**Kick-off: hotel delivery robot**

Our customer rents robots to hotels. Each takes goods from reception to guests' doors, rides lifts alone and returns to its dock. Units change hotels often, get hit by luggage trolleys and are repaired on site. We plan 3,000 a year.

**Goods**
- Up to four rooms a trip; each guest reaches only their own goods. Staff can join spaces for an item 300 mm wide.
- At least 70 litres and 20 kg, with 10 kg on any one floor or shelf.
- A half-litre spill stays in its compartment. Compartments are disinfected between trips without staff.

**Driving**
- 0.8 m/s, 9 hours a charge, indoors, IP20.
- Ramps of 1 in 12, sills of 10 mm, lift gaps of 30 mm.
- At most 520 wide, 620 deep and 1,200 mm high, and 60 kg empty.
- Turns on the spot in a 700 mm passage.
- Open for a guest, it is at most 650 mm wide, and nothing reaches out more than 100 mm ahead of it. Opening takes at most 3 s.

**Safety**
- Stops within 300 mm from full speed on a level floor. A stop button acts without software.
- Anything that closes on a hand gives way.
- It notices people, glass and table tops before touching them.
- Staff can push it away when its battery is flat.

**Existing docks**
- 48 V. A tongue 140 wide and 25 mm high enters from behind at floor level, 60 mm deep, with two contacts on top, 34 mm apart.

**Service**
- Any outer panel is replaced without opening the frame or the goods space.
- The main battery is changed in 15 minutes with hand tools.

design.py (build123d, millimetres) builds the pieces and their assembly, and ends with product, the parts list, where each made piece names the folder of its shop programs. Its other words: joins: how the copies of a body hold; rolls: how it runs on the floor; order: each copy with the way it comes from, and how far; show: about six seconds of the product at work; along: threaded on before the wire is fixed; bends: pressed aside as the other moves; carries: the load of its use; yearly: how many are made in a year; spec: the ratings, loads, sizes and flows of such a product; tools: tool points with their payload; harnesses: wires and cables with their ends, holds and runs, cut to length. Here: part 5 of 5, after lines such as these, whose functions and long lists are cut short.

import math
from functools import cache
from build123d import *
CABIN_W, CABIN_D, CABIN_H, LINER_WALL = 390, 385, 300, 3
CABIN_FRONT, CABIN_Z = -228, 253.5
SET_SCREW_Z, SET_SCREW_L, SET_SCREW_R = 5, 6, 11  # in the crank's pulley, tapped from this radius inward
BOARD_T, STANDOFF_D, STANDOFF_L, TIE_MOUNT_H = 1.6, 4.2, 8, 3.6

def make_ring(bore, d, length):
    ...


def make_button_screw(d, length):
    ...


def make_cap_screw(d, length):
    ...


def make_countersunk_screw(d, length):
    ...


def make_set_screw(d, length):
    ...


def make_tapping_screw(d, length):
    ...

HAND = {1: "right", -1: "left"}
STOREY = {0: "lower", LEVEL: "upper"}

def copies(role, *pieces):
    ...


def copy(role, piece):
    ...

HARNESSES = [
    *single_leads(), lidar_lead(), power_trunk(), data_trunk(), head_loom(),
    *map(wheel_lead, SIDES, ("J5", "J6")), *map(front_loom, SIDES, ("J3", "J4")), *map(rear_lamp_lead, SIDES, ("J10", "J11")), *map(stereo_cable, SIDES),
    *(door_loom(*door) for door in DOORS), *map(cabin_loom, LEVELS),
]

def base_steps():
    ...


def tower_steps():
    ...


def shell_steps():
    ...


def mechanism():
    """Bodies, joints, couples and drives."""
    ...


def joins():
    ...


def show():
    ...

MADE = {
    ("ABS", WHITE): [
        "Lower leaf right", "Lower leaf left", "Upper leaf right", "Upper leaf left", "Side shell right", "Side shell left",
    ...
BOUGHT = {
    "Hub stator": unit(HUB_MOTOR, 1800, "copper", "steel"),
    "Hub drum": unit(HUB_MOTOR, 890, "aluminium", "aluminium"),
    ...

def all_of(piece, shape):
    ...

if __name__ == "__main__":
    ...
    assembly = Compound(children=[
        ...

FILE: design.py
        *all_of("Standoff M3x12", make_ring(3, STANDOFF_D, 12)),  # Standoff M3x12
        *all_of("Standoff M3x14", make_ring(3, STANDOFF_D, 14)),  # Standoff M3x14
        *all_of("Standoff M3x20", make_ring(3, STANDOFF_D, 20)),  # Standoff M3x20
        *all_of("Screw M2x10", make_cap_screw(2, 10)),  # Screw M2x10
        *all_of("Set screw", make_set_screw(3, SET_SCREW_L)),  # Set screw
        *all_of("Countersunk screw M3x6", make_countersunk_screw(3, 6)),  # Countersunk screw M3x6
        *all_of("Countersunk screw M3x8", make_countersunk_screw(3, 8)),  # Countersunk screw M3x8
        *all_of("Tapping screw 4.2x13", make_tapping_screw(4.2, 13)),  # Tapping screw 4.2x13
        *all_of("Tapping screw 2.9x16", make_tapping_screw(2.9, 16)),  # Tapping screw 2.9x16
        *all_of("Screw M3x5", make_button_screw(3, 5)),  # Screw M3x5
        *all_of("Screw M3x6", make_button_screw(3, 6)),  # Screw M3x6
        *all_of("Screw M3x8", make_button_screw(3, 8)),  # Screw M3x8
        *all_of("Screw M4x8", make_button_screw(4, 8)),  # Screw M4x8
        *all_of("Screw M4x10", make_button_screw(4, 10)),  # Screw M4x10
        *all_of("Screw M5x8", make_button_screw(5, 8)),  # Screw M5x8
        *all_of("Screw M5x10", make_button_screw(5, 10)),  # Screw M5x10
        *all_of("Screw M5x12", make_button_screw(5, 12)),  # Screw M5x12
        *all_of("Screw M5x16", make_button_screw(5, 16)),  # Screw M5x16
        *all_of("Screw M5x40", make_button_screw(5, 40)),  # Screw M5x40
        *all_of("Screw M6x16", make_button_screw(6, 16)),  # Screw M6x16
        *all_of("Screw M6x20", make_button_screw(6, 20)),  # Screw M6x20
    ])

product = {
    "name": "Hotel delivery robot",
    "yearly": 3000,
    "pieces": {
        **{name: {"folder": name.lower().replace(" ", "_"), "material": material, "finish": finish} for (material, finish), names in MADE.items() for name in names},
        **BOUGHT,
    },
    **mechanism(),
    "joins": joins(),
    "bends": [[copy(f"{role} right", "Door seal"), copy(f"{role} left", "Inner door panel")] for role in STOREY.values()],
    "rolls": {"along": [0, -1, 0], "wheels": [[f"{role} wheel", copy(role, "Tyre")] for role in HAND.values()] + [[f"castor {k} roll", f"Castor wheel-{k}"] for k in range(1, 5)]},
    "order": base_steps() + tower_steps() + shell_steps(),
    "harnesses": HARNESSES,
    "tools": [{"on": copy(role, "Cabin liner"), "at": [0, CABIN_FRONT + CABIN_D / 2, CABIN_Z + level], "payload_kg": 10} for level, role in STOREY.items()],
    "carries": [{"on": copies(role, "Drip tray"), "newtons": 100} for role in STOREY.values()],
    "show": show(),
    "spec": {"size": [459, 549, 1081], "grams": 48000, "volts": 48, "run_hours": 9, "ip": 20},
}
